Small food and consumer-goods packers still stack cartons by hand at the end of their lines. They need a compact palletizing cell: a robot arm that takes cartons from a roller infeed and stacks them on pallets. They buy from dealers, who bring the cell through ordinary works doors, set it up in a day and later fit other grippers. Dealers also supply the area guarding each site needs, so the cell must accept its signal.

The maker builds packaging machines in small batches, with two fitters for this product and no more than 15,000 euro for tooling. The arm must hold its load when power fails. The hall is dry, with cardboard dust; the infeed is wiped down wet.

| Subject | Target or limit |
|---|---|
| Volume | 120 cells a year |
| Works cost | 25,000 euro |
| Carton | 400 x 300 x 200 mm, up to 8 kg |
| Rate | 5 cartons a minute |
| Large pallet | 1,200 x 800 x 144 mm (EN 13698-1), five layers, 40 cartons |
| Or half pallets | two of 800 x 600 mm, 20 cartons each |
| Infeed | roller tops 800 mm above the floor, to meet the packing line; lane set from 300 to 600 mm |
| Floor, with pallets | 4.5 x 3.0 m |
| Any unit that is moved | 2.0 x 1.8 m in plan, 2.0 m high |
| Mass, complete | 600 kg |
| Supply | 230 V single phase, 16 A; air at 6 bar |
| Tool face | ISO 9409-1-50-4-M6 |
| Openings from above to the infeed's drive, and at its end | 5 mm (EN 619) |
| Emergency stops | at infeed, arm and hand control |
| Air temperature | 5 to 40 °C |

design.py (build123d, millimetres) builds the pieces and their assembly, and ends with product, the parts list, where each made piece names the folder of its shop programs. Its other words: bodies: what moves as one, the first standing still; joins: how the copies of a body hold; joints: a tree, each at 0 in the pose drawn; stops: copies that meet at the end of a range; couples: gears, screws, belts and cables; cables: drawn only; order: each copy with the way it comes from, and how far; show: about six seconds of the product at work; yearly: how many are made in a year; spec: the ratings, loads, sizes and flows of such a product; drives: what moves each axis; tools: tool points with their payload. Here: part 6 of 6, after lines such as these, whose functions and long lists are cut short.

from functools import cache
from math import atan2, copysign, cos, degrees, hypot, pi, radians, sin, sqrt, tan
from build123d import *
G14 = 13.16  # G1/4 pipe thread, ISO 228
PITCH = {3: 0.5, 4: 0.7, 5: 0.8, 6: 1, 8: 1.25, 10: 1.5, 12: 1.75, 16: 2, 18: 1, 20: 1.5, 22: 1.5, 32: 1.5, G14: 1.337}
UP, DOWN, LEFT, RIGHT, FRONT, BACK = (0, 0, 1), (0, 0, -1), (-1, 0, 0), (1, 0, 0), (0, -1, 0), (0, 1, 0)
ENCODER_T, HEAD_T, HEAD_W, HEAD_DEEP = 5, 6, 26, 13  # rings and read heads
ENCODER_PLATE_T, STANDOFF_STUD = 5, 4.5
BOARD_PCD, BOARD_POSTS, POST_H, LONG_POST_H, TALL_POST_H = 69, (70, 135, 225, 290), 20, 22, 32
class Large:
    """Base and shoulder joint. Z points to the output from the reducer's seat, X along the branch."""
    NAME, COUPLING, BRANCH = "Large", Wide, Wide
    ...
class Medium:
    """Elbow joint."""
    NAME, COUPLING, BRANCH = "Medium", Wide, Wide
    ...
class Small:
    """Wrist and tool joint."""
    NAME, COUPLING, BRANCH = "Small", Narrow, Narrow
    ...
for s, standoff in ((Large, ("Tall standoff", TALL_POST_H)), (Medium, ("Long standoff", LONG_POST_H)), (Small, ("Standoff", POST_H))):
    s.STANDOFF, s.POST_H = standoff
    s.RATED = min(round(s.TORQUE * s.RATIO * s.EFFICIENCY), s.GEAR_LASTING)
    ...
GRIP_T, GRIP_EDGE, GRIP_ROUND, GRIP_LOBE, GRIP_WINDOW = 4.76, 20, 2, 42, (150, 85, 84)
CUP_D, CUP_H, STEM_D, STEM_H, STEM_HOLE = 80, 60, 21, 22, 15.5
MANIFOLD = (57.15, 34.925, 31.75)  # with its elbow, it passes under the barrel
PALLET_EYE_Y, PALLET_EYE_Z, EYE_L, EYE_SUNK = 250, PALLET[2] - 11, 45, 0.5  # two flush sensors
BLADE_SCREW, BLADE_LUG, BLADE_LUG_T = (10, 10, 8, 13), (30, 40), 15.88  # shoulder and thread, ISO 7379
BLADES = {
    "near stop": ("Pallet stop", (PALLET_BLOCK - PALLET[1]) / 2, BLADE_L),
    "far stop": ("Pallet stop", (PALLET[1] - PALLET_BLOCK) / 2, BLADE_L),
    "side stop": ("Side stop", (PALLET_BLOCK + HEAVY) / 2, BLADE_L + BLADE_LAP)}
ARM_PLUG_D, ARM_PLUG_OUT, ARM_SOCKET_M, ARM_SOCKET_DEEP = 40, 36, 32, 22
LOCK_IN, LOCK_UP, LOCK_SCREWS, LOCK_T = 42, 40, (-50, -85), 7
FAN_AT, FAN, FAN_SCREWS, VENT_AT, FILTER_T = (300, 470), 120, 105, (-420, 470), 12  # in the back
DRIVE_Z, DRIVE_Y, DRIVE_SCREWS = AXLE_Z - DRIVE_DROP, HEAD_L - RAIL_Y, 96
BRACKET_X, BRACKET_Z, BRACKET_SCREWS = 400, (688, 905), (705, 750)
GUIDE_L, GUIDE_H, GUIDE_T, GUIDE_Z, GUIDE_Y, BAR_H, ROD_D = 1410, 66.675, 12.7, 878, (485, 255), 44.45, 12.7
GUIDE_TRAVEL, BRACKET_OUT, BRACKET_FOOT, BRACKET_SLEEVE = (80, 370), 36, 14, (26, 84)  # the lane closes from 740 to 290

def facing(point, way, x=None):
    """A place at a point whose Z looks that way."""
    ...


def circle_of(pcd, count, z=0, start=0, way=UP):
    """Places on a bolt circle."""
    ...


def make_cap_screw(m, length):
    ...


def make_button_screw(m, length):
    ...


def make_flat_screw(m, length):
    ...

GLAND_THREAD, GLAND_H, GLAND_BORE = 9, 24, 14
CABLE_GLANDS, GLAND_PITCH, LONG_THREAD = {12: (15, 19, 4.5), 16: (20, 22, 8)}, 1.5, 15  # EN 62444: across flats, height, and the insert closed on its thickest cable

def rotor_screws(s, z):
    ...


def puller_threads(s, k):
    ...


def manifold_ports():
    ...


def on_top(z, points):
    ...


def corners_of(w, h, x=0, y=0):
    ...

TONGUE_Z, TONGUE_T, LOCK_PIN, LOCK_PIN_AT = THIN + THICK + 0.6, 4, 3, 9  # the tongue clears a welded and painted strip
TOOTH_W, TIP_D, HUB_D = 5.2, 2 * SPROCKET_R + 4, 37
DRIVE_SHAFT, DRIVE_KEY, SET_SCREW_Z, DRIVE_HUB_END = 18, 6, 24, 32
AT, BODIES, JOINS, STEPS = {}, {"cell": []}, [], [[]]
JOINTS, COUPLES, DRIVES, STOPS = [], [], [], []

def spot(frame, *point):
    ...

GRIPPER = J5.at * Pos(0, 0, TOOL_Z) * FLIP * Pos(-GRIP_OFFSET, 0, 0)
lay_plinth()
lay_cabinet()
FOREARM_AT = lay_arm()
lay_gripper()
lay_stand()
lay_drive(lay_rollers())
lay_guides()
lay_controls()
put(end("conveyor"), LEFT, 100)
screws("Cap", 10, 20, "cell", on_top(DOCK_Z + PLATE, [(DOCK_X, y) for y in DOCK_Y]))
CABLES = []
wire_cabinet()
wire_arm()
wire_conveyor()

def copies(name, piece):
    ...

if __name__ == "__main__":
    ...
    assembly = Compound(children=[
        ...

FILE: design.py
        *copies("Button screw M8x16", make_button_screw(8, 16)),  # Button screw M8x16
        *copies("Button screw M8x25", make_button_screw(8, 25)),  # Button screw M8x25
        *copies("Cap screw M10x20", make_cap_screw(10, 20)),  # Cap screw M10x20
        *copies("Cap screw M10x30", make_cap_screw(10, 30)),  # Cap screw M10x30
        *copies("Cap screw M3x12", make_cap_screw(3, 12)),  # Cap screw M3x12
        *copies("Cap screw M3x16", make_cap_screw(3, 16)),  # Cap screw M3x16
        *copies("Cap screw M3x20", make_cap_screw(3, 20)),  # Cap screw M3x20
        *copies("Cap screw M3x25", make_cap_screw(3, 25)),  # Cap screw M3x25
        *copies("Cap screw M3x6", make_cap_screw(3, 6)),  # Cap screw M3x6
        *copies("Cap screw M4x14", make_cap_screw(4, 14)),  # Cap screw M4x14
        *copies("Cap screw M4x16", make_cap_screw(4, 16)),  # Cap screw M4x16
        *copies("Cap screw M4x25", make_cap_screw(4, 25)),  # Cap screw M4x25
        *copies("Cap screw M4x30", make_cap_screw(4, 30)),  # Cap screw M4x30
        *copies("Cap screw M4x35", make_cap_screw(4, 35)),  # Cap screw M4x35
        *copies("Cap screw M4x8", make_cap_screw(4, 8)),  # Cap screw M4x8
        *copies("Cap screw M5x12", make_cap_screw(5, 12)),  # Cap screw M5x12
        *copies("Cap screw M5x16", make_cap_screw(5, 16)),  # Cap screw M5x16
        *copies("Cap screw M5x30", make_cap_screw(5, 30)),  # Cap screw M5x30
        *copies("Cap screw M6x10", make_cap_screw(6, 10)),  # Cap screw M6x10
        *copies("Cap screw M6x12", make_cap_screw(6, 12)),  # Cap screw M6x12
        *copies("Cap screw M6x16", make_cap_screw(6, 16)),  # Cap screw M6x16
        *copies("Cap screw M6x25", make_cap_screw(6, 25)),  # Cap screw M6x25
        *copies("Cap screw M8x16", make_cap_screw(8, 16)),  # Cap screw M8x16
        *copies("Cap screw M8x20", make_cap_screw(8, 20)),  # Cap screw M8x20
        *copies("Cap screw M8x25", make_cap_screw(8, 25)),  # Cap screw M8x25
        *copies("Flat screw M3x10", make_flat_screw(3, 10)),  # Flat screw M3x10
        *copies("Flat screw M3x14", make_flat_screw(3, 14)),  # Flat screw M3x14
        *copies("Flat screw M3x8", make_flat_screw(3, 8)),  # Flat screw M3x8
        *copies("Flat screw M4x14", make_flat_screw(4, 14)),  # Flat screw M4x14
        *copies("Flat screw M4x20", make_flat_screw(4, 20)),  # Flat screw M4x20
        *copies("Flat screw M5x16", make_flat_screw(5, 16)),  # Flat screw M5x16
        *copies("Flat screw M5x20", make_flat_screw(5, 20)),  # Flat screw M5x20
        *copies("Flat screw M6x16", make_flat_screw(6, 16)),  # Flat screw M6x16
    ])


def made(folder, material, finish, **more):
    return {"folder": folder, "material": material, "finish": finish, **more}


def bought(name, material, finish, grams, threads=(), **more):
    return {"bought": name, "material": material, "finish": finish, "grams": grams, **({"threads": threads} if threads else {}), **more}


def tapped(places, d, depth, pitch=None):
    return [{"male": False, "d": d, "pitch": pitch or PITCH[d], "from": spot(p, 0, 0, 0), "to": spot(p, 0, 0, -depth)} for p in places]


def stud(d, z0, z1, pitch=None):
    return [{"male": True, "d": d, "pitch": pitch or PITCH[d], "from": [0, 0, z0], "to": [0, 0, z1]}]


product = {
    "name": "Cobot palletizing cell",
    "yearly": 120,
    "pieces": {
        "Large housing": made("large_housing", "aluminium A356", "#f4f4f6 paint"),
        "Large motor cup": made("large_motor_cup", "aluminium 6061-T6", "aluminium"),
        "Large rotor shaft": made("large_rotor_shaft", "aluminium 7075-T6", "aluminium"),
        "Large collar": made("large_collar", "aluminium 6061-T6", "black anodised aluminium"),
        "Large output flange": made("large_output_flange", "aluminium 6061-T6", "aluminium"),
        "Large cable tube": made("large_cable_tube", "stainless steel 304", "stainless steel"),
        "Large encoder plate": made("large_encoder_plate", "aluminium 6061-T6", "aluminium"),
        "Large rim": made("large_rim", "aluminium 6061-T6", "black anodised aluminium"),
        "Large cover": made("large_cover", "aluminium 6061-T6", "#dcdadd paint"),
        "Medium housing": made("medium_housing", "aluminium A356", "#f4f4f6 paint"),
        "Medium motor cup": made("medium_motor_cup", "aluminium 6061-T6", "aluminium"),
        "Medium rotor shaft": made("medium_rotor_shaft", "aluminium 7075-T6", "aluminium"),
        "Medium collar": made("medium_collar", "aluminium 6061-T6", "black anodised aluminium"),
        "Medium output flange": made("medium_output_flange", "aluminium 6061-T6", "aluminium"),
        "Medium cable tube": made("medium_cable_tube", "stainless steel 304", "stainless steel"),
        "Medium encoder plate": made("medium_encoder_plate", "aluminium 6061-T6", "aluminium"),
        "Medium rim": made("medium_rim", "aluminium 6061-T6", "black anodised aluminium"),
        "Medium cover": made("medium_cover", "aluminium 6061-T6", "#dcdadd paint"),
        "Small housing": made("small_housing", "aluminium A356", "#f4f4f6 paint"),
        "Small motor cup": made("small_motor_cup", "aluminium 6061-T6", "aluminium"),
        "Small rotor shaft": made("small_rotor_shaft", "aluminium 7075-T6", "aluminium"),
        "Small collar": made("small_collar", "aluminium 6061-T6", "black anodised aluminium"),
        "Small output flange": made("small_output_flange", "aluminium 6061-T6", "aluminium"),
        "Small cable tube": made("small_cable_tube", "stainless steel 304", "stainless steel"),
        "Small encoder plate": made("small_encoder_plate", "aluminium 6061-T6", "aluminium"),
        "Small rim": made("small_rim", "aluminium 6061-T6", "black anodised aluminium"),
        "Small cover": made("small_cover", "aluminium 6061-T6", "#dcdadd paint"),
        "Knuckle": made("knuckle", "aluminium A356", "#f4f4f6 paint"),
        "Barrel": made("barrel", "aluminium A356", "#f4f4f6 paint"),
        "Tool flange": made("tool_flange", "aluminium 6061-T6", "aluminium"),
        "Base": made("base", "aluminium 6061-T6", "aluminium"),
        "Upper arm": made("upper_arm", "aluminium 6063-T6", "#f4f4f6 paint"),
        "Upper arm fitting": made("upper_arm_fitting", "aluminium 6061-T6", "#f4f4f6 paint"),
        "Forearm": made("forearm", "aluminium 6063-T6", "#f4f4f6 paint"),
        "Forearm fitting": made("forearm_fitting", "aluminium 6061-T6", "#f4f4f6 paint"),
        "Band 132": made("band_132", "rubber EPDM", "#2a2624 rubber"),
        "White band 120": made("band_120", "rubber EPDM", "#f0f0f0 rubber"),
        "Band 104": made("band_104", "rubber EPDM", "black rubber"),
        "White band 92": made("band_92", "rubber EPDM", "#f0f0f0 rubber"),
        "Band 92": made("band_92", "rubber EPDM", "black rubber"),
        "Drive board": made("drive_board", "FR4", "green"),
        "Heat sink": made("heat_sink", "aluminium 6063-T6", "aluminium"),
        "Chopper board": made("chopper_board", "FR4", "green"),
        "Gripper plate": made("gripper_plate", "aluminium 5052-H32", "#aaa5a0 anodised aluminium"),
        "Cup stem": made("cup_stem", "aluminium 6061-T6", "aluminium"),
        "Manifold": made("manifold", "aluminium 6061-T6", "black anodised aluminium"),
        "Deck": made("deck", "mild steel S235", "#c4c4c0 paint"),
        "Beam": made("beam", "mild steel S235", "#c4c4c0 paint"),
        "Beam cap": made("beam_cap", "mild steel S235", "#c4c4c0 paint"),
        "Beam cheek": made("beam_cheek", "mild steel S235", "#c4c4c0 paint"),
        "Pad": made("pad", "mild steel S235", "#c4c4c0 paint"),
        "Column cap": made("column_cap", "mild steel S235", "#c4c4c0 paint"),
        "Base pad": made("base_pad", "mild steel S235", "#c4c4c0 paint"),
        "Pallet stop": made("pallet_stop", "mild steel S235", "#c4c4c0 paint"),
        "Side stop": made("side_stop", "mild steel S235", "#c4c4c0 paint"),
        "Stop lug": made("stop_lug", "mild steel S235", "#c4c4c0 paint"),
        "Dock lug": made("dock_lug", "mild steel S235", "#c4c4c0 paint"),
        "Switch plate": made("switch_plate", "mild steel S235", "#c4c4c0 paint"),
        "Far switch plate": made("far_switch_plate", "mild steel S235", "#c4c4c0 paint"),
        "Door rail": made("door_rail", "mild steel S235", "#c4c4c0 paint"),
        "Switch guard": made("switch_guard", "mild steel S235", "#c4c4c0 paint"),
        "Cross tube": made("cross_tube", "mild steel S235", "#c4c4c0 paint"),
        "Column": made("column", "mild steel S235", "#c4c4c0 paint"),
        "Arm plate": made("arm_plate", "mild steel S235", "#d2d2d0 paint"),
        "Hood": made("hood", "steel DC01", "#c4c4c0 paint"),
        "Left lid": made("left_lid", "steel DC01", "#c4c4c0 paint"),
        "Right lid": made("right_lid", "steel DC01", "#c4c4c0 paint"),
        "Cabinet front": made("cabinet_front", "steel DC01", "#c4c4c0 paint"),
        "Cabinet back": made("cabinet_back", "steel DC01", "#c4c4c0 paint"),
        "Stop strip": made("stop_strip", "mild steel S235", "#c4c4c0 paint"),
        "Box strip": made("box_strip", "stainless steel 304", "stainless steel"),
        "Middle panel": made("middle_panel", "steel DC01", "#c4c4c0 paint"),
        "Left door": made("left_door", "steel DC01", "#c4c4c0 paint"),
        "Right door": made("right_door", "steel DC01", "#c4c4c0 paint"),
        "Pocket": made("pocket", "stainless steel 304", "#a8a498 stainless steel"),
        "Cheek": made("cheek", "mild steel S235", "#55504e paint"),
        "Cheek bar": made("cheek_bar", "stainless steel 304", "stainless steel"),
        "Power plate": made("power_plate", "mild steel S235", "zinc steel"),
        "Air plate": made("air_plate", "mild steel S235", "zinc steel"),
        "Axle rail": made("axle_rail", "stainless steel 304", "stainless steel"),
        "Side cover": made("side_cover", "stainless steel 304", "stainless steel"),
        "Far side cover": made("far_side_cover", "stainless steel 304", "stainless steel"),
        "Finger guard": made("finger_guard", "stainless steel 304", "stainless steel"),
        "Cover cap": made("cover_cap", "stainless steel 304", "stainless steel"),
        "End stop": made("end_stop", "stainless steel 304", "stainless steel"),
        "Leg cap": made("leg_cap", "stainless steel 304", "stainless steel"),
        "Hanger": made("hanger", "stainless steel 304", "stainless steel"),
        "Motor plate": made("motor_plate", "stainless steel 304", "stainless steel"),
        "Drive lip": made("drive_lip", "stainless steel 304", "stainless steel"),
        "Post plate": made("post_plate", "stainless steel 304", "stainless steel"),
        "Anchor": made("anchor", "stainless steel 304", "stainless steel"),
        "Anchor foot": made("anchor_foot", "stainless steel 304", "stainless steel"),
        "Nip guard": made("nip_guard", "stainless steel 304", "stainless steel"),
        "Box stay": made("box_stay", "stainless steel 304", "stainless steel"),
        "Box back": made("box_back", "stainless steel 304", "stainless steel"),
        "Box lid": made("box_lid", "stainless steel 304", "stainless steel"),
        "Left box side": made("left_box_side", "stainless steel 304", "stainless steel"),
        "Right box side": made("right_box_side", "stainless steel 304", "stainless steel"),
        "Box door": made("box_door", "stainless steel 304", "stainless steel"),
        "Left chain guard": made("left_chain_guard", "stainless steel 304", "stainless steel"),
        "Right chain guard": made("right_chain_guard", "stainless steel 304", "stainless steel"),
        "Drive guard": made("drive_guard", "stainless steel 304", "stainless steel"),
        "Holder": made("holder", "stainless steel 304", "#d4d4d6 stainless steel"),
        "Leg": made("leg", "stainless steel 304", "stainless steel"),
        "Brace": made("brace", "stainless steel 304", "stainless steel"),
        "Stretcher": made("stretcher", "stainless steel 304", "stainless steel"),
        "Roller": made("roller", "stainless steel 304", "stainless steel"),
        "Axle": made("axle", "stainless steel 304", "stainless steel"),
        "Tie rod": made("tie_rod", "stainless steel 304", "stainless steel"),
        "Spacer": made("spacer", "stainless steel 304", "stainless steel"),
        "Dock bar": made("dock_bar", "stainless steel 304", "stainless steel"),
        "Cable hook": made("cable_hook", "stainless steel 304", "stainless steel"),
        "Guide bar": made("guide_bar", "aluminium 6061-T6", "aluminium"),
        "Post": made("post", "stainless steel 304", "stainless steel"),
        "Short guide rod": made("short_guide_rod", "stainless steel 304", "stainless steel"),
        "Long guide rod": made("long_guide_rod", "stainless steel 304", "stainless steel"),
        "Guide": made("guide", "HDPE", "#2fdc78 plastic"),
        "Roller cap": made("roller_cap", "stainless steel 304", "stainless steel"),
        "Large reducer case": bought("strain wave reducer, high-torque hollow unit 32, 120 to 1, 178 N m at 2000 rpm, 281 N m highest average, bore 36", "alloy steel", "grey steel", Large.GRAMS["case"]),
        "Large reducer output": bought("strain wave reducer, high-torque hollow unit 32, 120 to 1, 178 N m at 2000 rpm, 281 N m highest average, bore 36", "bearing steel", "bright steel", Large.GRAMS["output"], tapped(circle_of(Large.OUT_PCD, 12, Large.OUT_Z), Large.OUT_M, 2 * Large.OUT_M)),
        "Large reducer input": bought("strain wave reducer, high-torque hollow unit 32, 120 to 1, 178 N m at 2000 rpm, 281 N m highest average, bore 36", "alloy steel", "bright steel", Large.GRAMS["input"], tapped(rotor_screws(Large, Large.IN_Z), Large.IN_M, 5.6)),
        "Large stator": bought("frameless torque motor 100 x 25, bore 62, 3.4 N m, 48 V 850 W, with thermistor", "laminated silicon steel", "steel", Large.GRAMS["stack"]),
        "Large windings": bought("frameless torque motor 100 x 25, bore 62, 3.4 N m, 48 V 850 W, with thermistor", "copper, potted", "copper", Large.GRAMS["windings"]),
        "Large rotor": bought("frameless torque motor 100 x 25, bore 62, 3.4 N m, 48 V 850 W, with thermistor", "steel ring with neodymium magnets", "nickel", Large.GRAMS["rotor"]),
        "Large brake": bought("hollow spring-applied brake 5 N m, 48 V, 96 x 22", "mild steel S235", "zinc steel", Large.GRAMS["brake"]),
        "Large brake disc": bought("hollow spring-applied brake 5 N m, 48 V, 96 x 22", "steel disc with linings", "black", Large.GRAMS["disc"]),
        "Large brake hub": bought("hollow spring-applied brake 5 N m, 48 V, 96 x 22", "steel C45", "blackened steel", Large.GRAMS["hub"]),
        "Large output dowel": bought("diamond locating pin, head 6 g6 x 8, shank 4 n6 x 8, hardened", "steel", "bright steel", 1.8),
        "Large felt ring": bought("felt sealing ring 97 x 114 x 1.4", "felt", "grey felt", 1),
        "Large O-ring": {"bought": "ORING 98.5x2"},
        "Medium reducer case": bought("strain wave reducer, high-torque hollow unit 25, 120 to 1, 87 N m at 2000 rpm, 140 N m highest average, bore 29", "alloy steel", "grey steel", Medium.GRAMS["case"]),
        "Medium reducer output": bought("strain wave reducer, high-torque hollow unit 25, 120 to 1, 87 N m at 2000 rpm, 140 N m highest average, bore 29", "bearing steel", "bright steel", Medium.GRAMS["output"], tapped(circle_of(Medium.OUT_PCD, 12, Medium.OUT_Z), Medium.OUT_M, 2 * Medium.OUT_M)),
        "Medium reducer input": bought("strain wave reducer, high-torque hollow unit 25, 120 to 1, 87 N m at 2000 rpm, 140 N m highest average, bore 29", "alloy steel", "bright steel", Medium.GRAMS["input"], tapped(rotor_screws(Medium, Medium.IN_Z), Medium.IN_M, 5.6)),
        "Medium stator": bought("frameless torque motor 85 x 16, bore 51, 1.7 N m, 48 V 430 W, with thermistor", "laminated silicon steel", "steel", Medium.GRAMS["stack"]),
        "Medium windings": bought("frameless torque motor 85 x 16, bore 51, 1.7 N m, 48 V 430 W, with thermistor", "copper, potted", "copper", Medium.GRAMS["windings"]),
        "Medium rotor": bought("frameless torque motor 85 x 16, bore 51, 1.7 N m, 48 V 430 W, with thermistor", "steel ring with neodymium magnets", "nickel", Medium.GRAMS["rotor"]),
        "Medium brake": bought("hollow spring-applied brake 2.5 N m, 48 V, 76 x 19", "mild steel S235", "zinc steel", Medium.GRAMS["brake"]),
        "Medium brake disc": bought("hollow spring-applied brake 2.5 N m, 48 V, 76 x 19", "steel disc with linings", "black", Medium.GRAMS["disc"]),
        "Medium brake hub": bought("hollow spring-applied brake 2.5 N m, 48 V, 76 x 19", "steel C45", "blackened steel", Medium.GRAMS["hub"]),
        "Medium output dowel": bought("diamond locating pin, head 5 g6 x 7, shank 4 n6 x 7, hardened", "steel", "bright steel", 1.3),
        "Medium felt ring": bought("felt sealing ring 76 x 89 x 1.4", "felt", "grey felt", 1),
        "Medium O-ring": {"bought": "ORING 78.5x2"},
        "Small reducer case": bought("strain wave reducer, hollow unit 17, 100 to 1, 24 N m at 2000 rpm, 39 N m highest average, bore 19", "alloy steel", "grey steel", Small.GRAMS["case"]),
        "Small reducer output": bought("strain wave reducer, hollow unit 17, 100 to 1, 24 N m at 2000 rpm, 39 N m highest average, bore 19", "bearing steel", "bright steel", Small.GRAMS["output"], tapped(circle_of(Small.OUT_PCD, 12, Small.OUT_Z), Small.OUT_M, 2 * Small.OUT_M)),
        "Small reducer input": bought("strain wave reducer, hollow unit 17, 100 to 1, 24 N m at 2000 rpm, 39 N m highest average, bore 19", "alloy steel", "bright steel", Small.GRAMS["input"], tapped(rotor_screws(Small, Small.IN_Z), Small.IN_M, 5.6)),
        "Small stator": bought("frameless torque motor 60 x 10, bore 33, 0.5 N m, 48 V 200 W, with thermistor", "laminated silicon steel", "steel", Small.GRAMS["stack"]),
        "Small windings": bought("frameless torque motor 60 x 10, bore 33, 0.5 N m, 48 V 200 W, with thermistor", "copper, potted", "copper", Small.GRAMS["windings"]),
        "Small rotor": bought("frameless torque motor 60 x 10, bore 33, 0.5 N m, 48 V 200 W, with thermistor", "steel ring with neodymium magnets", "nickel", Small.GRAMS["rotor"]),
        "Small brake": bought("hollow spring-applied brake 0.6 N m, 48 V, 56 x 16", "mild steel S235", "zinc steel", Small.GRAMS["brake"]),
        "Small brake disc": bought("hollow spring-applied brake 0.6 N m, 48 V, 56 x 16", "steel disc with linings", "black", Small.GRAMS["disc"]),
        "Small brake hub": bought("hollow spring-applied brake 0.6 N m, 48 V, 56 x 16", "steel C45", "blackened steel", Small.GRAMS["hub"]),
        "Small output dowel": bought("diamond locating pin, head 3 g6 x 5, shank 2.5 n6 x 5, hardened", "steel", "bright steel", 0.3),
        "Small felt ring": bought("felt sealing ring 54 x 63 x 1.4", "felt", "grey felt", 1),
        "Small O-ring": {"bought": "ORING 54.5x2"},
        "Outer ring 6805": {"bought": "BEARING 6805"},
        "Inner ring 6805": {"bought": "BEARING 6805"},
        "Wave washer 6805": bought("wave spring washer for bearing 6805, 30.6 x 36.6 x 0.4, free height 3", "spring steel", "blackened steel", 1, flexible=True),
        "Outer ring 6804": {"bought": "BEARING 6804"},
        "Inner ring 6804": {"bought": "BEARING 6804"},
        "Tube bush 20": bought("push-in cable bush for a bore of 17.4", "PA6", "white plastic", 0.5),
        "Motor encoder ring 25": bought("magnetic encoder ring 40, 17 bit, on a steel hub for pressing, ground bore 24 H6", "steel", "black", 31, tapped(puller_threads(Large, 0), 3, ENCODER_T)),
        "Output encoder ring 21": bought("magnetic encoder ring 40, absolute 19 bit, on a steel hub for pressing, ground bore 20 H6", "steel", "black", 36, tapped(puller_threads(Large, 1), 3, ENCODER_T)),
        "Outer ring 6803": {"bought": "BEARING 6803"},
        "Inner ring 6803": {"bought": "BEARING 6803"},
        "Wave washer 6803": bought("wave spring washer for bearing 6803, 21.4 x 25.6 x 0.3, free height 2.2", "spring steel", "blackened steel", 0.4, flexible=True),
        "Outer ring 6801": {"bought": "BEARING 6801"},
        "Inner ring 6801": {"bought": "BEARING 6801"},
        "Tube bush 12": bought("push-in cable bush for a bore of 10.3", "PA6", "white plastic", 0.2),
        "Motor encoder ring 17": bought("magnetic encoder ring 30, 17 bit, on a steel hub for pressing, ground bore 16 H6", "steel", "black", 19, tapped(puller_threads(Small, 0), 3, ENCODER_T)),
        "Output encoder ring 13": bought("magnetic encoder ring 30, absolute 19 bit, on a steel hub for pressing, ground bore 12 H6", "steel", "black", 22, tapped(puller_threads(Small, 1), 3, ENCODER_T)),
        "Lead sleeve": bought("insulating sleeve 7.5 x 9 x 4", "PA6", "white plastic", 0.1),
        "Read head": bought("magnetic encoder read head for ring 40, SSI, 3.3 V 25 mA", "zinc die casting", "zinc", 8),
        "Small read head": bought("magnetic encoder read head for ring 30, SSI, 3.3 V 25 mA", "zinc die casting", "zinc", 8),
        "Standoff": bought("hexagon standoff M3 x 20, male and female", "brass", "nickel", 3.8, tapped([Pos(0, 0, POST_H)], 3, 7) + stud(3, 0, -STANDOFF_STUD)),
        "Long standoff": bought("hexagon standoff M3 x 22, male and female", "brass", "nickel", 4.2, tapped([Pos(0, 0, LONG_POST_H)], 3, 7) + stud(3, 0, -STANDOFF_STUD)),
        "Tall standoff": bought("hexagon standoff M3 x 32, male and female", "brass", "nickel", 6.4, tapped([Pos(0, 0, TALL_POST_H)], 3, 7) + stud(3, 0, -STANDOFF_STUD)),
        "Board gap pad": bought("insulating thermal gap pad 42 x 16 x 3, 5 W/mK, adhesive on one side", "silicone", "#8fa3c4 rubber", 6),
        "Rim gap pad": bought("insulating thermal gap pad 42 x 9.5 x 2, 5 W/mK, adhesive on one side", "silicone", "#8fa3c4 rubber", 2.4),
        "Loom socket": bought("keyed, latching in-line hybrid connector, crimped: 2 x 30 A at 48 V and 9 signals", "PA6 V0", "yellow plastic", 9),
        "Loom plug": bought("keyed, latching in-line hybrid connector, crimped: 2 x 30 A at 48 V and 9 signals", "PA6 V0", "yellow plastic", 7),
        "Base dowel": {"bought": "ISO2338 8x16"},
        "Diamond pin": bought("relieved locating pin DIN 6321 C, head 8 g6, shank 6 n6, hardened", "steel", "bright steel", 4),
        "Coupling dowel": {"bought": "ISO2338 4x8"},
        "Tool dowel": {"bought": "ISO2338 6x12"},
        "Suction cup": bought("bellows suction cup 80 mm, 1.5 folds, NBR, G1/4 male with a flow valve that shuts an uncovered cup, 170 N", "rubber NBR", "black rubber", 45, flexible=True),
        "Cup fitting": bought("bellows suction cup 80 mm, 1.5 folds, NBR, G1/4 male with a flow valve that shuts an uncovered cup, 170 N", "brass", "nickel", 28, stud(G14, 0, 9.5)),
        "Push fitting": bought("push-in fitting G1/4, 8 mm tube, 10 bar", "brass", "black plastic", 17, stud(G14, 0, -6)),
        "Push elbow": bought("push-in swivel elbow G1/4, 8 mm tube, 10 bar", "brass and PBT", "black plastic", 22, stud(G14, 0, -7)),
        "Tube union": bought("push-in straight union, 8 mm tube, 10 bar", "PBT", "black plastic", 7),
        "Gland": bought("conduit gland M20 x 1.5 for 18 mm conduit, bore 14", "PA6", "black plastic", 12, stud(20, 0, -GLAND_THREAD)),
        "Gland nut": bought("gland lock nut M20 x 1.5", "PA6", "black plastic", 2, tapped([Pos(0, 0, 5)], 20, 5)),
        "Gland M12": bought("cable gland M12 x 1.5, long thread, for one cable of 3 to 6.5", "PA6", "black plastic", 4, stud(12, 0, -LONG_THREAD, GLAND_PITCH)),
        "Gland nut M12": bought("gland lock nut M12 x 1.5", "PA6", "black plastic", 0.8, tapped([Pos(0, 0, 5)], 12, 5, GLAND_PITCH)),
        "Gland M16": bought("cable gland M16 x 1.5, long thread, for one cable of 5 to 10", "PA6", "black plastic", 7, stud(16, 0, -LONG_THREAD, GLAND_PITCH)),
        "Gland nut M16": bought("gland lock nut M16 x 1.5", "PA6", "black plastic", 1.3, tapped([Pos(0, 0, 5)], 16, 5, GLAND_PITCH)),
        "Castor fork": bought("swivel castor 75 x 25, polyurethane, stem M12 x 25, brake, 80 kg", "steel", "zinc steel", 260, stud(12, 0, 25)),
        "Castor wheel": bought("swivel castor 75 x 25, polyurethane, stem M12 x 25, brake, 80 kg", "polyurethane", "#c9c88a plastic", 100),
        "Plinth castor fork": bought("swivel castor 75 x 32, nylon, stem M12 x 25, 150 kg", "steel", "zinc steel", 300, stud(12, 0, 25)),
        "Plinth castor wheel": bought("swivel castor 75 x 32, nylon, stem M12 x 25, 150 kg", "PA6", "white plastic", 110),
        "Levelling foot": bought("steel machine foot with rubber pad, base 80, stem M16 x 100 with hexagon socket, 800 kg", "steel", "zinc steel", 260, stud(16, 35, 135)),
        "Foot pad": bought("steel machine foot with rubber pad, base 80, stem M16 x 100 with hexagon socket, 800 kg", "rubber NBR", "black rubber", 24),
        "Foot nut": {"bought": "ISO4035 M16"},
        "Hole plug": bought("hole plug for 62", "PA6", "#56625c plastic", 16),
        "Deck plug": bought("flat hole plug for 38", "PA6", "#c4c4c0 plastic", 5),
        "Post plug": bought("ribbed tube plug 76.2 x 50.8 with cable hole", "HDPE", "black plastic", 22),
        "Pallet switch": bought("limit switch with roller plunger, 1 NO 1 NC, 24 V", "zinc die casting", "dark grey paint", 420),
        "Switch roller": bought("limit switch with roller plunger, 1 NO 1 NC, 24 V", "brass", "brass", 480),

        "Pallet eye": bought("diffuse photoelectric sensor M18, flush, 24 V 30 mA, background suppression set from 20 to 120 mm", "brass", "dark grey paint", 35, stud(18, -1, -EYE_L)),
        "Eye nut": bought("sensor lock nut M18 x 1", "brass", "nickel", 8, tapped([Pos(0, 0, 4)], 18, 4)),
        "Shoulder screw": bought("socket shoulder screw ISO 7379, shoulder 10 x 10, thread M8", "steel", "blackened steel", 21, stud(BLADE_SCREW[2], 0, -BLADE_SCREW[3])),
        "Power supply": bought("enclosed power supply 230 V to 48 V 2000 W", "aluminium", "aluminium", 1950),
        "Controller": bought("robot controller with PLC and CAN, 32 in, 32 out, 24 V 30 W", "aluminium", "dark grey paint", 1600),
        "Brake resistor": bought("aluminium-housed resistor 4.7 ohm 150 W with thermal switch", "aluminium", "aluminium", 260),
        "Lowering resistor": bought("aluminium-housed resistor 0.22 ohm 50 W", "aluminium", "aluminium", 40),
        "Lowering relay": bought("flange-mounted power relay, 1 NO 40 A, coil 48 V 1.2 W", "PA6 V0", "black plastic", 45),
        "Filter regulator": bought("filter-regulator G1/4 with shut-off and gauge, 10 bar", "aluminium", "light grey paint", 330),
        "Solenoid valve": bought("double 3/2 solenoid valve G1/4 in one body, suction normally open, blow-off normally closed, 24 V 3 W", "aluminium", "aluminium", 210),
        "Ejector": bought("vacuum ejector 90 l/min with filter, check valve, blow-off port and vacuum switch, 24 V", "PBT", "black plastic", 140),
        "Inverter": bought("frequency inverter 230 V 0.4 kW with safe torque off", "PC-ABS V0", "dark grey plastic", 900),
        "Box terminals": bought("terminal block, 32 ways and a data coupler, 24 V", "PA6 V0", "grey plastic", 150),
        "Weld stud": bought("earthing weld stud M5 x 12, flange 13, A2", "stainless steel 304", "stainless steel", 2.4, stud(5, 2, 12)),
        "Earth nut": {"bought": "ISO7040 M5"},
        "Clinch nut M4": {"bought": "CLINCH M4"},
        "Clinch nut M6": {"bought": "CLINCH M6"},
        "Earth tag": bought("earth ring lug M5 for 2.5 mm2", "copper", "tin", 1),
        "Mains inlet": bought("mains appliance inlet (panel plug) IEC 60309, 2P + E, 230 V 16 A", "PA6", "blue plastic", 110),
        "Arm socket": bought("round hybrid connector M32, 2 x 50 A, 10 signals and a shut-off air coupling", "brass", "nickel", 110, stud(ARM_SOCKET_M, 0, -ARM_SOCKET_DEEP)),
        "Arm plug": bought("round hybrid connector M32, 2 x 50 A, 10 signals and a shut-off air coupling", "PA6", "black plastic", 70),
        "Socket nut": bought("lock nut M32 x 1.5", "brass", "nickel", 13, tapped([Pos(0, 0, 5)], ARM_SOCKET_M, 5)),
        "Conveyor socket": bought("rectangular connector size 10 B, modular: 230 V 16 A with earth, 17 signals and data; hood with an M32 four-hole gland", "aluminium", "grey paint", 190),
        "Conveyor plug": bought("rectangular connector size 10 B, modular: 230 V 16 A with earth, 17 signals and data; hood with an M32 four-hole gland", "aluminium", "grey paint", 260),
        "Guard socket": bought("panel socket M12, 8 poles, 24 V, body M20 x 1.5", "brass", "nickel", 28, stud(20, 0, -GLAND_THREAD)),
        "Grommet": bought("grommet for a 14 hole in 4.8 sheet, bore 5", "rubber NBR", "black rubber", 2),
        "Post grommet": bought("grommet for a 14 hole in 3 sheet, bore 8", "rubber NBR", "black rubber", 1),
        "Tube grommet": bought("grommet for a 25 hole in 2.5 sheet, bore 20", "rubber EPDM", "#f0f0f0 rubber", 1.5),
        "Left door seal": bought("self-adhesive hollow sealing strip, EPDM, by the metre, 1.8 m", "rubber EPDM", "#55585a rubber", 28),
        "Right door seal": bought("self-adhesive hollow sealing strip, EPDM, by the metre, 1.4 m", "rubber EPDM", "#55585a rubber", 20),
        "Box door seal": bought("self-adhesive hollow sealing strip, EPDM, by the metre, 1.35 m", "rubber EPDM", "#55585a rubber", 18),
        "Panel seal": bought("self-adhesive hollow sealing strip, EPDM, by the metre, 1.2 m", "rubber EPDM", "#55585a rubber", 9),
        "Left lid gasket": bought("self-adhesive foam strip 22 x 3, EPDM, by the metre, 2.6 m", "foam", "#55585a rubber", 22),
        "Right lid gasket": bought("self-adhesive foam strip 22 x 3, EPDM, by the metre, 2.2 m", "foam", "#55585a rubber", 18),
        "Pad gasket": bought("self-adhesive foam strip 11 x 13, EPDM, by the metre, 0.66 m", "foam", "#55585a rubber", 12),
        "DIN rail": bought("DIN rail 35 x 7.5 x 458", "steel", "zinc steel", 150),
        "Breaker": bought("circuit breaker 2 pole C16, 230 V", "PA6 V0", "white plastic", 230),
        "Arm breaker": bought("circuit breaker 1 pole C25, 60 V DC", "PA6 V0", "white plastic", 115),
        "Brake breaker": bought("circuit breaker 1 pole B2, 60 V DC", "PA6 V0", "white plastic", 115),
        "Earth terminals": bought("row of nine DIN earth terminals, 4 mm2", "PA6 V0", "#9acd32 plastic", 140),
        "Control supply": bought("DIN rail power supply 230 V to 24 V 120 W", "aluminium", "aluminium", 600),
        "Contactor": bought("contactor 48 V DC 50 A, coil 24 V", "PA6 V0", "dark grey plastic", 520),
        "Safety relay": bought("configurable two-channel safety relay 24 V, PL d, 12 inputs, 4 guided contacts 48 V DC 3 A", "PA6 V0", "yellow plastic", 340),
        "Terminal row": bought("row of 16 two-level DIN terminals, 32 ways, 24 V", "PA6 V0", "grey plastic", 230),
        "Fan": bought("fan 120 x 25, 24 V 3 W", "PBT", "black plastic", 150, tapped(on_top(25, corners_of(FAN_SCREWS, FAN_SCREWS)), 4, 25)),
        "Air filter": bought("filter frame with mat 120 x 120", "ABS", "light grey plastic", 50),
        "Green button": bought("push button 22 mm, green, 24 V", "PA6", "green plastic", 15, stud(22, 0, -14)),
        "Yellow button": bought("push button 22 mm, yellow, 24 V", "PA6", "yellow plastic", 15, stud(22, 0, -14)),
        "Blue button": bought("push button 22 mm, blue, 24 V", "PA6", "#2b8f9a plastic", 15, stud(22, 0, -14)),
        "Red button": bought("push button 22 mm, red, 24 V", "PA6", "red plastic", 15, stud(22, 0, -14)),
        "Release button": bought("push button 22 mm with full shroud, black, hold to run, 48 V", "PA6", "black plastic", 20, stud(22, 0, -14)),
        "Release key switch": bought("key switch 22 mm, spring return to off, 48 V", "zinc die casting", "chrome", 65, stud(22, 0, -14)),
        "Stop button": bought("emergency stop button 22 mm, 40 mm head, twist release", "PA6", "red plastic", 28, stud(22, 0, -14)),
        "Low stop button": bought("low emergency stop button 22 mm, 40 mm head, twist release", "PA6", "#8a1424 plastic", 26, stud(22, 0, -14)),
        "Main switch": bought("rotary main switch 22 mm, 2 pole, 230 V 20 A", "PA6", "black plastic", 25, stud(22, 0, -14)),
        "Contact block": bought("fixing ring with two contact blocks, 22 mm, 20 A", "PA6", "grey plastic", 32, tapped([Pos()], 22, 14)),
        "Legend plate": bought("legend holder 22 mm", "ABS", "#1d2a55 plastic", 2),
        "Lock plate": bought("swing-handle cabinet lock 30 x 124", "zinc die casting", "chrome", 130, tapped([facing((0, at, 0), DOWN) for at in LOCK_SCREWS], 4, LOCK_T - 1)),
        "Lock handle": bought("swing-handle cabinet lock 30 x 124", "zinc die casting", "chrome", 80, tapped([facing((0, 0, 0.3 - TONGUE_Z - TONGUE_T), DOWN)], 5, 11.7)),
        "Lock cylinder": bought("swing-handle cabinet lock 30 x 124", "zinc die casting", "dark grey paint", 5),
        "Lock tongue": bought("lock tongue 42 for square 8", "steel", "zinc steel", 28),
        "Pivot screw": bought("stepped pivot screw, shoulder 8 x 6, thread M6 x 6", "steel", "blackened steel", 9, stud(6, 0, -6)),
        "Pivot washer": bought("nylon spacer 8.2 x 16 x 3", "PA6", "white plastic", 0.5),
        "Outer ring R8": bought("ball bearing R8-2RS, 12.7 x 28.575 x 7.94", "bearing steel", "bright steel", 13),
        "Inner ring R8": bought("ball bearing R8-2RS, 12.7 x 28.575 x 7.94", "bearing steel", "bright steel", 9),
        "Sprocket head": bought("twin roller sprocket 06B, 16 teeth, with bearing seat, for 50.8 tube", "stainless steel 304", "stainless steel", 300),
        "Drive sprocket": bought("sprocket 06B, 16 teeth, bore 18 with keyway", "steel C45", "blackened steel", 170, tapped([facing((-HUB_D / 2, 0, SET_SCREW_Z), LEFT)], 6, (HUB_D - DRIVE_SHAFT) / 2)),
        "Set screw": {"bought": "ISO4026 M6x8"},
        "Short chain": bought("roller chain 06B-1, 32 pitches", "steel", "grey steel", 125),
        "Drive chain": bought("roller chain 06B-1, 80 pitches", "steel", "grey steel", 310),
        "Gearmotor": bought("helical geared motor 230 V three-phase 370 W, 15 to 1, 93 rpm, 34 N m", "aluminium", "#24272a paint", 9800, tapped([facing((*at, 0), DOWN) for at in corners_of(DRIVE_SCREWS, DRIVE_SCREWS)], 8, 18)),
        "Gearmotor shaft": bought("helical geared motor 230 V three-phase 370 W, 15 to 1, 93 rpm, 34 N m", "steel C45", "bright steel", 200),
        "Guide bracket": bought("conveyor guide bracket with long sleeve for 12.7 rod", "PA6-GF30", "black plastic", 290, tapped([Pos(0, -BRACKET_OUT / 2, BRACKET_Z[1])], 8, BRACKET_Z[1] - GUIDE_Z - ROD_D / 2)),
        "Clamp knob": bought("star knob 40 with stud M8 x 25", "PA6 on steel", "black plastic", 32, stud(8, 0, 25)),
        "Rod washer": bought("large washer ISO 7093 M6, A2", "stainless steel 304", "stainless steel", 2.8),
        "Photo-eye": bought("diffuse photoelectric sensor 24 V 30 mA, 1 m", "ABS", "black plastic", 20),
        "Pendant": bought("teach pendant, 9 inch resistive touch screen, with emergency stop, key switch and three-position enabling switch, 24 V 12 W", "PC-ABS", "#55505e plastic", 1150),
        "Pendant screen": bought("teach pendant, 9 inch resistive touch screen, with emergency stop, key switch and three-position enabling switch, 24 V 12 W", "PC", "#9a94a8 plastic", 150),
        "Left keypad": bought("teach pendant, 9 inch resistive touch screen, with emergency stop, key switch and three-position enabling switch, 24 V 12 W", "silicone", "#77737f plastic", 10),
        "Right keypad": bought("teach pendant, 9 inch resistive touch screen, with emergency stop, key switch and three-position enabling switch, 24 V 12 W", "silicone", "#77737f plastic", 18),
        "Pendant stop": bought("teach pendant, 9 inch resistive touch screen, with emergency stop, key switch and three-position enabling switch, 24 V 12 W", "PA6", "red plastic", 24),
        "Button screw M10x20": {"bought": "ISO7380 M10x20"},
        "Button screw M3x16": {"bought": "ISO7380 M3x16"},
        "Button screw M4x10": {"bought": "ISO7380 M4x10"},
        "Button screw M4x12": {"bought": "ISO7380 M4x12"},
        "Button screw M4x16": {"bought": "ISO7380 M4x16"},
        "Button screw M4x25": {"bought": "ISO7380 M4x25"},
        "Button screw M4x6": {"bought": "ISO7380 M4x6"},
        "Button screw M5x10": {"bought": "ISO7380 M5x10"},
        "Button screw M5x18": {"bought": "ISO7380 M5x18"},
        "Button screw M5x8": {"bought": "ISO7380 M5x8"},
        "Button screw M6x10": {"bought": "ISO7380 M6x10"},
        "Button screw M6x12": {"bought": "ISO7380 M6x12"},
        "Button screw M6x16": {"bought": "ISO7380 M6x16"},
        "Button screw M6x8": {"bought": "ISO7380 M6x8"},
        "Button screw M8x16": {"bought": "ISO7380 M8x16"},
        "Button screw M8x25": {"bought": "ISO7380 M8x25"},
        "Cap screw M10x20": {"bought": "ISO4762 M10x20"},
        "Cap screw M10x30": {"bought": "ISO4762 M10x30"},
        "Cap screw M3x12": {"bought": "ISO4762 M3x12"},
        "Cap screw M3x16": {"bought": "ISO4762 M3x16"},
        "Cap screw M3x20": {"bought": "ISO4762 M3x20"},
        "Cap screw M3x25": {"bought": "ISO4762 M3x25"},
        "Cap screw M3x6": {"bought": "ISO4762 M3x6"},
        "Cap screw M4x14": {"bought": "ISO4762 M4x14"},
        "Cap screw M4x16": {"bought": "ISO4762 M4x16"},
        "Cap screw M4x25": {"bought": "ISO4762 M4x25"},
        "Cap screw M4x30": {"bought": "ISO4762 M4x30"},
        "Cap screw M4x35": {"bought": "ISO4762 M4x35"},
        "Cap screw M4x8": {"bought": "ISO4762 M4x8"},
        "Cap screw M5x12": {"bought": "ISO4762 M5x12"},
        "Cap screw M5x16": {"bought": "ISO4762 M5x16"},
        "Cap screw M5x30": {"bought": "ISO4762 M5x30"},
        "Cap screw M6x10": {"bought": "ISO4762 M6x10"},
        "Cap screw M6x12": {"bought": "ISO4762 M6x12"},
        "Cap screw M6x16": {"bought": "ISO4762 M6x16"},
        "Cap screw M6x25": {"bought": "ISO4762 M6x25"},
        "Cap screw M8x16": {"bought": "ISO4762 M8x16"},
        "Cap screw M8x20": {"bought": "ISO4762 M8x20"},
        "Cap screw M8x25": {"bought": "ISO4762 M8x25"},
        "Flat screw M3x10": {"bought": "ISO10642 M3x10"},
        "Flat screw M3x14": {"bought": "ISO10642 M3x14"},
        "Flat screw M3x8": {"bought": "ISO10642 M3x8"},
        "Flat screw M4x14": {"bought": "ISO10642 M4x14"},
        "Flat screw M4x20": {"bought": "ISO10642 M4x20"},
        "Flat screw M5x16": {"bought": "ISO10642 M5x16"},
        "Flat screw M5x20": {"bought": "ISO10642 M5x20"},
        "Flat screw M6x16": {"bought": "ISO10642 M6x16"},
    },
    "bodies": BODIES,
    # Welds: MAG on the plinth, TIG on stainless and on thin sheet, long seams stitched; earth studs by capacitor discharge. Glue: retaining compound or epoxy.
    "joins": JOINS,
    # The ranges are those of the joints; the controller keeps the arm off conveyor, cabinet and itself.
    # A 1200 x 800 pallet lies against the three folded-down stops at the plinth's right end, 100 from the cabinet. It takes five layers of 400 x 300 x 200 cartons, far row first:
    #   eight to a layer, and seven in the top one, whose far row lies lengthwise.
    # Each side takes an 800 x 600 pallet, its long side on switch plate and beam and its end on the guards' right flanks; its farthest carton is 1175 from the base's axis.
    "joints": JOINTS,
    "couples": COUPLES,
    "stops": STOPS,
    # Stretched out level with an 8 kg carton, the arm asks 280 N m of the shoulder and 117 of the elbow, of 281 and 140 lasting; the peaks, 418 and 216, speed it up.
    # At full speed the motors' back EMF is 40 V in base, shoulder and elbow, and 39 V in wrist and tool.
    "drives": DRIVES,
    "tools": [{"on": "Gripper plate-1", "at": spot(GRIPPER, 0, 0, -GRIP_T - CUP_H), "payload_kg": 8}],  # 10 kg with the gripper
    # Supply rails
    #   230 V 16 A: mains inlet, main switch, breaker; from there both supplies and, by the conveyor's plug, the inverter. No mains lies on the terminal row.
    #     Backplate, hood, lids, plinth, middle panel, button box and all three doors each have an earth stud and wire; the gearmotor has a core of its cable.
    #   48 V 42 A, drives: 2000 W supply, 25 A breaker, two contactors in series, the arm's plug, then 4 mm2 wires with a keyed connector at every coupling; their lugs lie on each other on every drive board.
    #     The minus lug does not take the plus screw, and each motor lead is cut to reach its own terminal.
    #     Each board has its own fuse, and a suppressor diode behind it. The controller shares out the power: 12 A at work, 25 A at most. Behind the contactors, the chopper board puts braking energy into the resistor.
    #   48 V 2 A, stop lines: brake breaker, then two contacts of the safety relay. Line A feeds the gate drivers; line B feeds the gate signals' buffer and the brake coils, 1.7 A in all.
    #     Neither is joined to the drives' 48 V, so a joint that is being lowered cannot keep its own bridge or brake alive.
    #   24 V 5 A: DIN rail supply to terminals; controller 1.3 A, pendant 0.5, contactor coils 0.5, safety relay, valve, fan and sensors 0.6.
    # Each of the five joints has a drive board on the 48 V wires and on the violet bus cable: CAN, both stop lines and three release lines. Its motor (orange, 29 A peak in base
    #   and shoulder, 15 in the elbow, 9 in wrist and tool) hangs on the bridge's screw terminals, its thermistor (white), its brake (blue) and its two read heads (grey) on plugs.
    #   The last board's spare bus plug takes a 120 ohm terminator, which is left undrawn
    # Brake release takes two hands: while the key in the cabinet's back is held turned, each shrouded button opens one brake (base, shoulder, elbow). With both contactors open,
    #   the key also pulls in the lowering relay: the motor then brakes into 0.22 ohm through its bridge's diodes, and the loaded arm sinks at 250 to 350 mm/s.
    #   A board takes the first release line; its onward tail brings the others one place up.
    # Conveyor motor: inverter, black cable. Valve: controller outputs. Vacuum switch, pallet switches and pallet eyes: controller inputs. Fan: 24 V terminals.
    # Buttons, the pendant's switches and the inverter's inputs meet on the box terminals, and reach the terminal row by the grey multicore; the pendant's data (blue) goes to the controller.
    # The safety relay reads, on two channels, the four stop buttons, the pendant's key and enabling switch, and the guard socket; and the resistor's thermal switch.
    #   It opens both stop lines, the contactors and the inverter's torque-off input. The arm runs by itself only while a scanner or light curtain on the guard socket
    #   reports the cell clear; it is taught at 250 mm/s with the enabling switch held.
    # Air, 6 bar: inlet gland, filter-regulator, valve (open to the ejector without current), ejector and its blow-off port; vacuum by the arm's plug through base, shoulder and elbow, out of the forearm, to the manifold and the cups.
    "cables": CABLES,
    "order": STEPS[0],
    "show": [
        {"move": {**dict.fromkeys(BLADES, 90), "conveyor": 450, "shoulder": -34, "elbow": 50, "wrist": -16, "tool": -86}, "seconds": 1.3},
        {"move": {"shoulder": -35, "elbow": 37, "wrist": -2}, "seconds": 0.6},
        {"move": {"shoulder": -34, "elbow": 50, "wrist": -16}, "seconds": 0.6},
        {"move": {"base": -183, "tool": 97}, "seconds": 2.3},
        {"move": {"shoulder": -79, "elbow": 51, "wrist": 28}, "seconds": 1.0},
        {"move": {"shoulder": 0, "elbow": 0, "wrist": 0, "tool": 0}, "seconds": 1.0},
        {"move": {"base": 0}, "seconds": 2.3},
    ],
    "spec": {"grams": 480000, "volts": 230, "watts": 2500, "mates": [["Tool flange-1", "PCD 50"]],
             "flows": [{"of": "air", "bar": 1, "in": spot(GRIPPER * manifold_ports()[0], 0, 0, 2), "out": spot(GRIPPER, 0, 0, MANIFOLD[2] + 2), "bore": 4}]},
}
